**Product:** a 250 mL volumetric flask with its own stopper.

**Who and why**
- Analytical and teaching laboratories that make up standard solutions. They dissolve a weighed substance, fill to a mark, close the flask, turn it over to mix, and pour.

**Accuracy and form (ISO 1042, class A)**
- Contains 250 ±0.15 mL at 20 °C.
- Neck bore at the mark 14 to 17 mm.
- Mark all round, at most 0.4 mm wide, in the lower two thirds of the neck, 10 mm or more from any change of diameter.
- Wall 0.8 mm or more everywhere.
- Height without stopper 215 to 225 mm.
- Stands empty and open on a 15° slope.

**Fits**
- Opening and stopper each interchange with NS 14/23 ware (ISO 383): 14.5 mm at the wide end, 23 mm long, 1:10 on the diameter.
- Takes funnel stems and pipettes up to 10 mm, with air passing beside them.
- Stands in a 90 mm storage pocket.

**Use**
- At least 5 mL of air above the filled level, for mixing.
- No leak in 15 inversions with a finger on the stopper.
- After seating with 10 N, opens with a pull of 15 N or less.
- Stopper does not roll away on a level bench.
- Empty mass with stopper 100 g or less.

**Environment**
- Water, ethanol, acetone, bleach and concentrated acids, except hydrofluoric and hot phosphoric.
- 5 to 121 °C; steam-sterilised open, at 2 bar absolute.

**Business**
- 30,000 a year.
- Works cost 8 euros or less, calibration included.
- We are a mid-sized laboratory-ware maker with plastics moulding, machining, hot and cold glass working, furnaces, printing and a measuring room. Suppliers cover stock materials, rubber, metalwork and packaging.

The designer's answer:

**What 0.15 mL means**

The tolerance governs everything, so I start there. If I fill a plain cylinder to 200 mm, inside the height limit, 250 mL needs an area of 1,250 mm² and a bore of 40 mm. Then 0.15 mL is 0.12 mm of level, which nobody can read. The volume has to sit in a wide bulb and the reading has to happen in a narrow neck.

The standard allows a bore of 14 to 17 mm. A narrow bore reads more finely, but it moves the level further for every error in the bulb. I take 15.5 mm. Its area is 189 mm², so 1 mL is 5.3 mm of height and the tolerance is ±0.8 mm, which the eye can hold.

**Which material keeps its volume**

A moulded clear plastic flask would be the cheapest. Such plastics expand by about 1 × 10⁻⁴ per K in length, so 250 mL grows by 0.075 mL per K, and 2 K uses the whole tolerance. Glass it is. Between soda-lime and borosilicate 3.3, the second expands about a third as much, so a hot flask rinsed cold sees about a third of the stress. It also bears the listed liquids. I use borosilicate 3.3 for both pieces.

**The bulb and its scatter**

A sphere of about 77 mm would hold the bulb's share. Turned over, though, its wall meets the neck only about 12° from level, so drops hang there. I draw a pear instead, with a straight shoulder 32° from the axis, which drains well. It is 80 mm across and widest 26 mm up, which keeps the weight low. The base is pushed up 3.1 mm, so the flask stands on a ring 55 mm across and a slightly bowed base can't make it rock.

The bulb is blown in a mould, so its outside repeats but its wall does not. It has about 20,000 mm² of wall. A change of 0.1 mm in thickness is 2 mL, or 11 mm of level. A mark at one fixed height is therefore out of the question: each flask must be marked by its own filling, and the neck must be long enough to catch the spread.

The neck runs from 91 mm to 194.4 mm above the bench, where the bore closes in to the socket. The standard's rules leave 101 to 160 mm for the mark, a window of 59 mm or 11 mL. For the bulb as drawn the mark falls at about 139.5 mm. That accepts bulbs from 3.9 mL under to 7.3 mL over. The larger allowance is on the thin-walled side, and it runs out at a mean wall of about 0.8 mm, where the flask would be rejected anyway.

A 70 mm bulb would have to be (80/70)² times as tall, about 119 mm. The window would shrink to 40 mm, or 7.6 mL, and more bulbs would be scrapped. A 90 mm bulb would leave no play in the storage pocket.

The bulb's wall is 1.2 mm. At 1.6 mm it would gain 0.4 × 20,000 mm³ of glass, or 18 g, and the product would pass 100 g.

**Neck and mark**

Blowing the neck together with the bulb would save a joint, but its bore would vary just where the reading is made. I buy drawn tube, 18.5 mm outside with a 1.5 mm wall, and fuse it on at 91 mm, just above the curve of the throat. Held level by the neck at about 168 mm, the full flask weighs 3.3 N, acting some 50 mm up. That gives 3.3 × 118 / 315 mm³ = 1.2 MPa in the tube, which is small against the 7 MPa or so usually allowed for borosilicate glass. Knocks matter more.

For that reason the mark is not cut. A groove would be a scratch all round the part that the hand loads. The mark is a line of enamel, 0.3 mm wide and 0.04 mm thick, fired onto the whole surface. The meniscus is read against its upper edge. About 0.22 mL of water stands above the lowest point of the meniscus, and the mark's height allows for it.

**A taper that holds and lets go**

The 1:10 joint has a half angle of 2.86°. With a friction of 0.4 between ground faces it locks itself. Seating with 10 N gives 10 / (0.05 + 0.40) = 22 N of normal force. A straight pull of about 22 × 0.35 = 8 N opens it. A twist of 22.2 × 0.4 × 6.7 = 60 N mm frees it first, and I estimate that 4 N then opens it.

The head must not touch the rim before the cone seats. On this taper, an error of 0.1 mm in diameter moves the stopper by 1 mm. I leave 7 mm under the head.

For the stopper I weigh three other forms. Moulded polypropylene is the cheapest, but strong oxidising acids attack it. Turned PTFE bears the liquids, but bar and machining are hard to justify inside 8 euros. Solid glass is about 7 cm³, or 16 g, some 9 g more than a hollow one. With a thick-walled bulb that goes over 100 g. So the stopper is hollow borosilicate with a mean wall of 1.4 mm. Its six-sided head, 17.8 mm across flats, gives the fingers a hold and stops it rolling.

**Making them**

At 30,000 a year, moulds for bulb and stopper are worth buying, and the cost aim rules out shaping each piece freehand.

- The bulb is blown in a round mould, which asks for blended corners and an even wall.
- The neck's upper end is tooled hot to the socket, with a rim bead 20.2 mm across, and its lower end is fused to the bulb. The flask is annealed, then the socket is ground. Below the socket the bore widens from 12.2 to 15.5 mm, so the grinding tool runs out freely.
- The stopper starts as an 11 mm tube, blown in a split mould. Its round end is drawn down in the flame and melted off, which leaves a drip tip. It is annealed and its cone ground. Waist and end are narrower than the cone beside them for the same run-out.

Tube, glass for the bulbs and enamel are bought in, but no finished piece. There is no gasket, clip or grease.

**Order of work**

After grinding, the flask is washed, dried and dosed with 249.29 g of water at 20 °C, as weighed in air. The enamel is set to that level and fired. Weighing every fired flask again would add labour to each one, so the cost aim decides for one in 50. Last, the stopper is lowered into the socket, with a paper slip in the joint for shipping.

**Check against the brief**

- Volume: to be tested. I estimate an error of 0.10 mL at most: dose 0.03, half a kelvin 0.03, sighting and printing 0.04. Any shift in firing comes on top and must be measured.
- Bore: met, 15.5 mm within 14 to 17 mm.
- Mark: met, 0.3 mm wide against 0.4 mm and all round, for every bulb inside the window. The inscription that ISO 1042 asks for isn't in the model yet.
- Wall: 1.2 mm or more as drawn; to be tested on blown bulbs and stopper heads.
- Height: met, 220 mm within 215 to 225 mm.
- Slope: met. The centre of mass is about 70 mm up over a 27.6 mm radius, so it tips at 21°, or about 19° with the thinnest bulb, against 15°.
- NS 14/23: met on both pieces. A 0.5 mm lead-in at the mouth leaves 22.5 mm of contact.
- Funnel stem: met. The narrowest point is 12.2 mm, which leaves 1.1 mm a side round a 10 mm stem.
- Pocket: met, 80 mm in 90 mm.
- Air: met, about 10 mL as drawn and 6 mL with the mark at its highest, against 5 mL.
- Leaks: to be tested.
- Pull: met by calculation, 8 N without a twist, against 15 N.
- Rolling: met by the flats.
- Mass: met, 85 g, and about 94 g with the thickest accepted bulb, against 100 g.
- Liquids: met by the glass; the fired enamel is to be tested.
- Heat: met by the flask, sterilised open; to be tested on the sealed stopper, whose head the steam presses from outside; the stress in its thinnest wall must be worked out first.
- Cost: not costed, so 8 euros isn't shown; glass working, grinding, filling and firing must be priced before release. Moulds, bought tube and sample weighing serve it.

Some weak spots stay open. At 85 g with its stopper, the flask is light for its size and has little glass to spare for knocks. Vapour pressure from a warm solvent can lift the stopper. Alkali left in the joint can seize it, and a hard push can wedge it and split the socket.

The last two can break glass in someone's hand. We therefore print a leaflet and pack it with every flask. It says to rinse the joint after bleach or any other alkali, to store the flask with the stopper out, and never to force the stopper in or out. It must add that a warm solvent has to cool before the flask is closed. Before release, we must measure the push that splits the socket and thicken its 1.6 mm wall if a hand can reach it, and ask the laboratories whether they take the rest.

design.py (build123d, millimetres) builds the pieces and their assembly, and ends with product, the parts list, where each made piece names the folder of its shop programs. Its other words: bodies: what moves as one, the first standing still; joints: a tree, each at 0 in the pose drawn; holds_by: the pair that keeps a setting, or hand, or load; loose: taken away before the rest moves; stops: copies that meet at the end of a range; order: each copy with the way it comes from, and how far; show: about six seconds of the product at work; yearly: how many are made in a year; spec: the ratings, loads, sizes and flows of such a product.

FILE: design.py
from math import cos, pi, radians, sin, sqrt, tan

from build123d import *


GLASS = "borosilicate glass 3.3"

# Ground joint NS 14/23 (ISO 383), the same for socket and cone
JOINT_D = 14.5
JOINT_L = 23
TAPER = 1 / 10  # on the diameter

# Flask, standing on z = 0
CAPACITY = 250_000  # mm3
TOLERANCE = 150  # mm3 each way, class A
MENISCUS = 220  # mm3 of water that stand above the meniscus's lowest point in this bore
HEIGHT = 220
BULB_D = 80
BELLY_Z = 26
BELLY_R = 37
HEEL_R = 4
DOME_H = 3.1  # the base is pushed up inside its standing ring
SHOULDER_ANGLE = 32  # from the axis
THROAT_R = 15
WALL = 1.2  # of the bulb
NECK_D = 18.5
BORE_D = 15.5
SEAM_Z = 91  # the neck is drawn tube, fused to the bulb here
SOCKET_Z = HEIGHT - JOINT_L
SOCKET_WALL = 1.6
STEP_H = 2.6  # the neck closes in to the socket over this height
STEP_R = 3
BEAD_D = 20.2
BEAD_H = 5
BEAD_R = 1.3
BLEND = 1  # in the hollow corners of both pieces
LEAD_IN = 0.5  # at the mouth
RING_W = 0.3  # ISO 1042 allows 0.4
ENAMEL = 0.04  # thickness of the fired ring

# Stopper, with z = 0 at the wide end of its cone
HEAD_AF = 17.8
HEAD_Z = 7
HEAD_H = 10
CORNER_R = 2.5
CROWN_D = 15
CROWN_ANGLE = 30
UNDER_ANGLE = 10
EDGE_R = 0.8
WAIST_D = 12.4
RUN_OUT = 0.6  # height of the shoulder at each end of the cone
END_D = 10.6
TIP_D = 3.4
TIP_Z = -31
STOPPER_WALL = 1.4  # the mean, round a sealed room; blowing leaves more in the waist and less in the head

# Handling
LIFT = 40
TWIST = 30


def joint_r(depth):
    """Radius of the ground joint, so far from its wide end."""
    return (JOINT_D - TAPER * depth) / 2


def near(sketch, *points):
    """The corners of a half section that lie nearest to these (r, z)."""
    return [sketch.vertices().sort_by_distance(Vector(point))[0] for point in points]


def bulb_section(inset, neck_d, top):
    """Half section of base, bulb and neck up to top; inset 0 is the outside, WALL the inside."""
    slope = radians(SHOULDER_ANGLE)
    belly = Vector(BULB_D / 2 - BELLY_R, BELLY_Z)  # belly, heel and dome: the centres of three tangent arcs
    heel = Vector(belly.X + sqrt((BELLY_R - HEEL_R) ** 2 - (BELLY_Z - HEEL_R) ** 2), HEEL_R)
    dome_r = (heel.X**2 + DOME_H**2) / (2 * DOME_H) - HEEL_R
    dome = Vector(0, DOME_H - dome_r)
    foot = heel + (dome - heel).normalized() * (HEEL_R - inset)
    hip = heel + (heel - belly).normalized() * (HEEL_R - inset)
    shoulder = belly + Vector(cos(slope), sin(slope)) * (BELLY_R - inset)
    throat = Vector(neck_d / 2, shoulder.Y + (shoulder.X - neck_d / 2) / tan(slope))
    with BuildSketch() as section:
        with BuildLine():
            RadiusArc((0, DOME_H + inset), foot, dome_r + inset)
            RadiusArc(foot, hip, inset - HEEL_R)
            RadiusArc(hip, shoulder, inset - BELLY_R)
            Polyline(shoulder, throat, (neck_d / 2, top), (0, top), (0, DOME_H + inset))
        make_face()
        fillet(near(section, throat), THROAT_R + inset)
    return section.sketch


def flask_outside():
    """Half section of the outside: bulb and neck, step, socket and rim bead."""
    step = (NECK_D / 2, SOCKET_Z - STEP_H / 2)
    waist = (joint_r(JOINT_L) + SOCKET_WALL, SOCKET_Z + STEP_H / 2)
    collar = (joint_r(BEAD_H + BLEND) + SOCKET_WALL, HEIGHT - BEAD_H - BLEND)
    bead = [(BEAD_D / 2, HEIGHT - BEAD_H), (BEAD_D / 2, HEIGHT)]
    with BuildSketch() as section:
        add(bulb_section(0, NECK_D, step[1]))
        Polygon((0, step[1]), step, waist, collar, *bead, (0, HEIGHT), align=None)
        fillet(near(section, step, waist), STEP_R)
        fillet(near(section, *bead), BEAD_R)
        fillet(near(section, collar), BLEND)
    return section.sketch


def socket_line(stock=0):
    """Socket NS 14/23 and its lead-in as (r, z); stock is what is left for grinding."""
    return [(joint_r(JOINT_L) - stock, SOCKET_Z), (joint_r(LEAD_IN) - stock, HEIGHT - LEAD_IN), (joint_r(0) + LEAD_IN - stock, HEIGHT)]


def flask_room(stock=0):
    """Half section of the inside."""
    step = (BORE_D / 2, SOCKET_Z - STEP_H)
    with BuildSketch() as section:
        add(bulb_section(WALL, BORE_D, step[1]))
        Polygon((0, step[1]), step, *socket_line(stock), (0, HEIGHT), align=None)
        fillet(near(section, step), STEP_R)
    return section.sketch


# The flask holds its capacity when the meniscus's lowest point meets the ring's upper edge.
# Blown bulbs differ, so each flask is marked by its own filling; this is the height for the bulb as drawn.
FULL = revolve(bulb_section(WALL, BORE_D, SOCKET_Z), Axis.Y).volume
RING_Z = round(SOCKET_Z - (FULL + MENISCUS - CAPACITY) / (pi * BORE_D**2 / 4), 1)
# ISO 1042: the ring lies 10 or more above the throat, in the lower two thirds of the neck
RING_RANGE = (SEAM_Z + 10, round(SEAM_Z + 2 / 3 * (SOCKET_Z - STEP_H - SEAM_Z)))


def make_flask():
    with BuildPart() as flask:
        with BuildSketch(Plane.XZ):
            add(flask_outside())
            add(flask_room(), mode=Mode.SUBTRACT)
            with Locations((NECK_D / 2, RING_Z)):  # ring mark: a line of enamel, fired onto the uncut neck
                Rectangle(2 * ENAMEL, RING_W, align=(Align.CENTER, Align.MAX))
        revolve(axis=Axis.Z)
    return flask.part


def cone_line(stock=0):
    """Cone NS 14/23 as (r, z); stock is what is left for grinding."""
    return [(joint_r(JOINT_L) + stock, -JOINT_L), (joint_r(0) + stock, 0)]


def stopper_section(stock=0):
    """Half section of round end, cone, waist and head, before the head has its flats."""
    end = (END_D / 2, -JOINT_L - RUN_OUT)
    pole = (0, -JOINT_L - END_D / 2)
    reach, top = HEAD_AF / sqrt(3), HEAD_Z + HEAD_H
    foot, under, crown = (WAIST_D / 2, RUN_OUT), (WAIST_D / 2, HEAD_Z), (CROWN_D / 2, top)
    rim = [(reach, HEAD_Z + (reach - under[0]) * tan(radians(UNDER_ANGLE))), (reach, top - (reach - crown[0]) * tan(radians(CROWN_ANGLE)))]
    with BuildSketch() as section:
        with BuildLine():
            TangentArc(pole, end, tangent=(1, 0))
            Polyline(end, *cone_line(stock), foot, under, *rim, crown, (0, top), pole)
        make_face()
        fillet(near(section, end, foot, under), BLEND)
        fillet(near(section, crown), EDGE_R)
    return section.sketch


def with_flats(section, inset):
    """A half section revolved, with six flats and rounded edges on its head."""
    with BuildPart() as body:
        with BuildSketch(Plane.XZ):
            add(section)
        revolve(axis=Axis.Z)
        with BuildSketch() as hexagon:
            RegularPolygon(HEAD_AF / 2 - inset, 6, major_radius=False)
            fillet(hexagon.vertices(), CORNER_R - inset)
        extrude(amount=-TIP_Z, both=True, mode=Mode.INTERSECT)
        rims = [e for e in body.edges() if e.center().Z > HEAD_Z and e.geom_type not in (GeomType.LINE, GeomType.CIRCLE)]
        fillet(rims, EDGE_R)
    return body.part


def stopper_outside(stock=0):
    """The stopper as a solid; with stock it is the hollow of its mould."""
    with BuildSketch() as section:
        add(stopper_section(stock))
        SlotCenterPoint((0, -JOINT_L), (0, TIP_Z + TIP_D / 2), TIP_D)  # drip tip
        split(bisect_by=Plane.YZ)
        fillet(near(section, (TIP_D / 2, -JOINT_L - END_D / 2)), BLEND)
    return with_flats(section.sketch, 0)


def make_stopper():
    with BuildSketch() as room:
        add(stopper_section())
        mirror(about=Plane.YZ)
        offset(amount=-STOPPER_WALL)
        split(bisect_by=Plane.YZ)
        fillet(near(room, *cone_line(-STOPPER_WALL)), BLEND)
    with BuildPart() as stopper:
        add(stopper_outside())
        add(with_flats(room.sketch, STOPPER_WALL), mode=Mode.SUBTRACT)
    return stopper.part


if __name__ == "__main__":
    assembly = Compound(children=[
        Location((0, 0, 0)) * make_flask(),  # Flask-1
        Location((0, 0, HEIGHT)) * make_stopper(),  # Stopper-1
    ])

JOINT = ["Stopper-1", "Flask-1"]
FLAT = [0, -HEAD_AF / 2, HEIGHT + HEAD_Z + HEAD_H / 2]
NECK = [0, -NECK_D / 2, (RING_Z + SOCKET_Z) / 2]
ON_STOPPER = {"grip": "Stopper-1", "at": FLAT, "hold": "Flask-1", "by": [JOINT], "source": "worked"}
ON_NECK = {"grip": "Flask-1", "at": NECK, "by": ["weight of glass and liquid"], "source": "worked"}

product = {
    "name": "Volumetric flask 250 mL with hollow glass stopper",
    "yearly": 30000,
    "pieces": {  # clear all over, though the two ground faces are frosted
        "Flask": {"folder": "flask", "material": GLASS, "finish": "clear"},
        "Stopper": {"folder": "stopper", "material": GLASS, "finish": "clear"},
    },
    "bodies": {"flask": ["Flask-1"], "stopper": ["Stopper-1"]},
    "joints": [{"name": "stopper", "type": "turn-slide", "on": "flask", "moves": "stopper", "at": [0, 0, HEIGHT], "axis": [0, 0, 1],
                "range": [0, LIFT], "loose": True, "holds_by": JOINT}],  # the taper wedges by far less than a micron; drawn line to line
    "stops": [{"joint": "stopper.slide", "at": 0, "between": JOINT}],
    "order": [{"put": ["Flask-1"]}, {"put": ["Stopper-1"], "from": [0, 0, 1], "travel": LIFT}],
    "show": [{"move": {"stopper.turn": TWIST}, "seconds": 1}, {"move": {"stopper.slide": LIFT}, "seconds": 2},
             {"move": {"stopper.slide": 0}, "seconds": 2}, {"move": {"stopper.turn": 0}, "seconds": 1}],
    "spec": {
        "size": [BULB_D, BULB_D, HEIGHT + HEAD_Z + HEAD_H],
        "mates": [["Flask-1", "NS 14/23 socket"], ["Stopper-1", "NS 14/23 cone"]],
        "wetted": JOINT,
        "meets": ["water", "ethanol", "acetone", "acid", "bleach", "autoclave"],  # any acid but hydrofluoric and hot phosphoric
        "range_c": [5, 121],
        "grams": 85,
        # The taper is seated with 10 N and has a friction of 0.4: a twist of 60 N mm frees it and halves its grip, and 4 N then pull it out
        "acts": [
            {"act": "twist stopper free", "joint": "stopper.turn", "from": 0, "to": TWIST, **ON_STOPPER,
             "curve": [[0, 0], [1, 60], [5, 40], [TWIST, 30]]},
            {"act": "ground joint open", "joint": "stopper.slide", "from": 0, "to": LIFT, **ON_STOPPER,
             "curve": [[0, 0], [0.05, 4], [0.3, 0.1], [LIFT, 0.1]]},
            {"act": "load through a funnel", "mate": "funnel", "from": 0, "to": 50, "hold": "Flask-1", "at": [0, 0, HEIGHT], "by": ["weight of the funnel"],
             "curve": [[0, -0.3], [50, -0.3]], "source": "worked"},
            {"act": "swirl, half full", "from": 0, "to": 360, **ON_NECK, "curve": [[0, 2], [360, 2]]},
            {"act": "fill to the ring", "mate": "Pasteur pipette", "from": 0, "to": 70, "hold": "Flask-1", "at": [0, 0, HEIGHT], "by": ["weight of the pipette"],
             "curve": [[0, -0.05], [70, -0.05]], "source": "worked"},
            {"act": "ground joint close", "joint": "stopper.slide", "from": LIFT, "to": 0, **ON_STOPPER,
             "curve": [[LIFT, -0.1], [0.3, -0.1], [0.05, 2], [0, 10]]},
            {"act": "lift", "from": 0, "to": 100, **ON_NECK, "curve": [[0, 0], [1, 3.3], [100, 3.3]]},
            {"act": "invert to mix, a finger on the stopper", "from": 0, "to": 180, **ON_NECK, "curve": [[0, 3.3], [180, 3.3]]},
            {"act": "pour, with the stopper out", "from": 0, "to": 120, **ON_NECK, "curve": [[0, 3.2], [80, 3.2], [120, 0.8]]},
        ],
    },
}
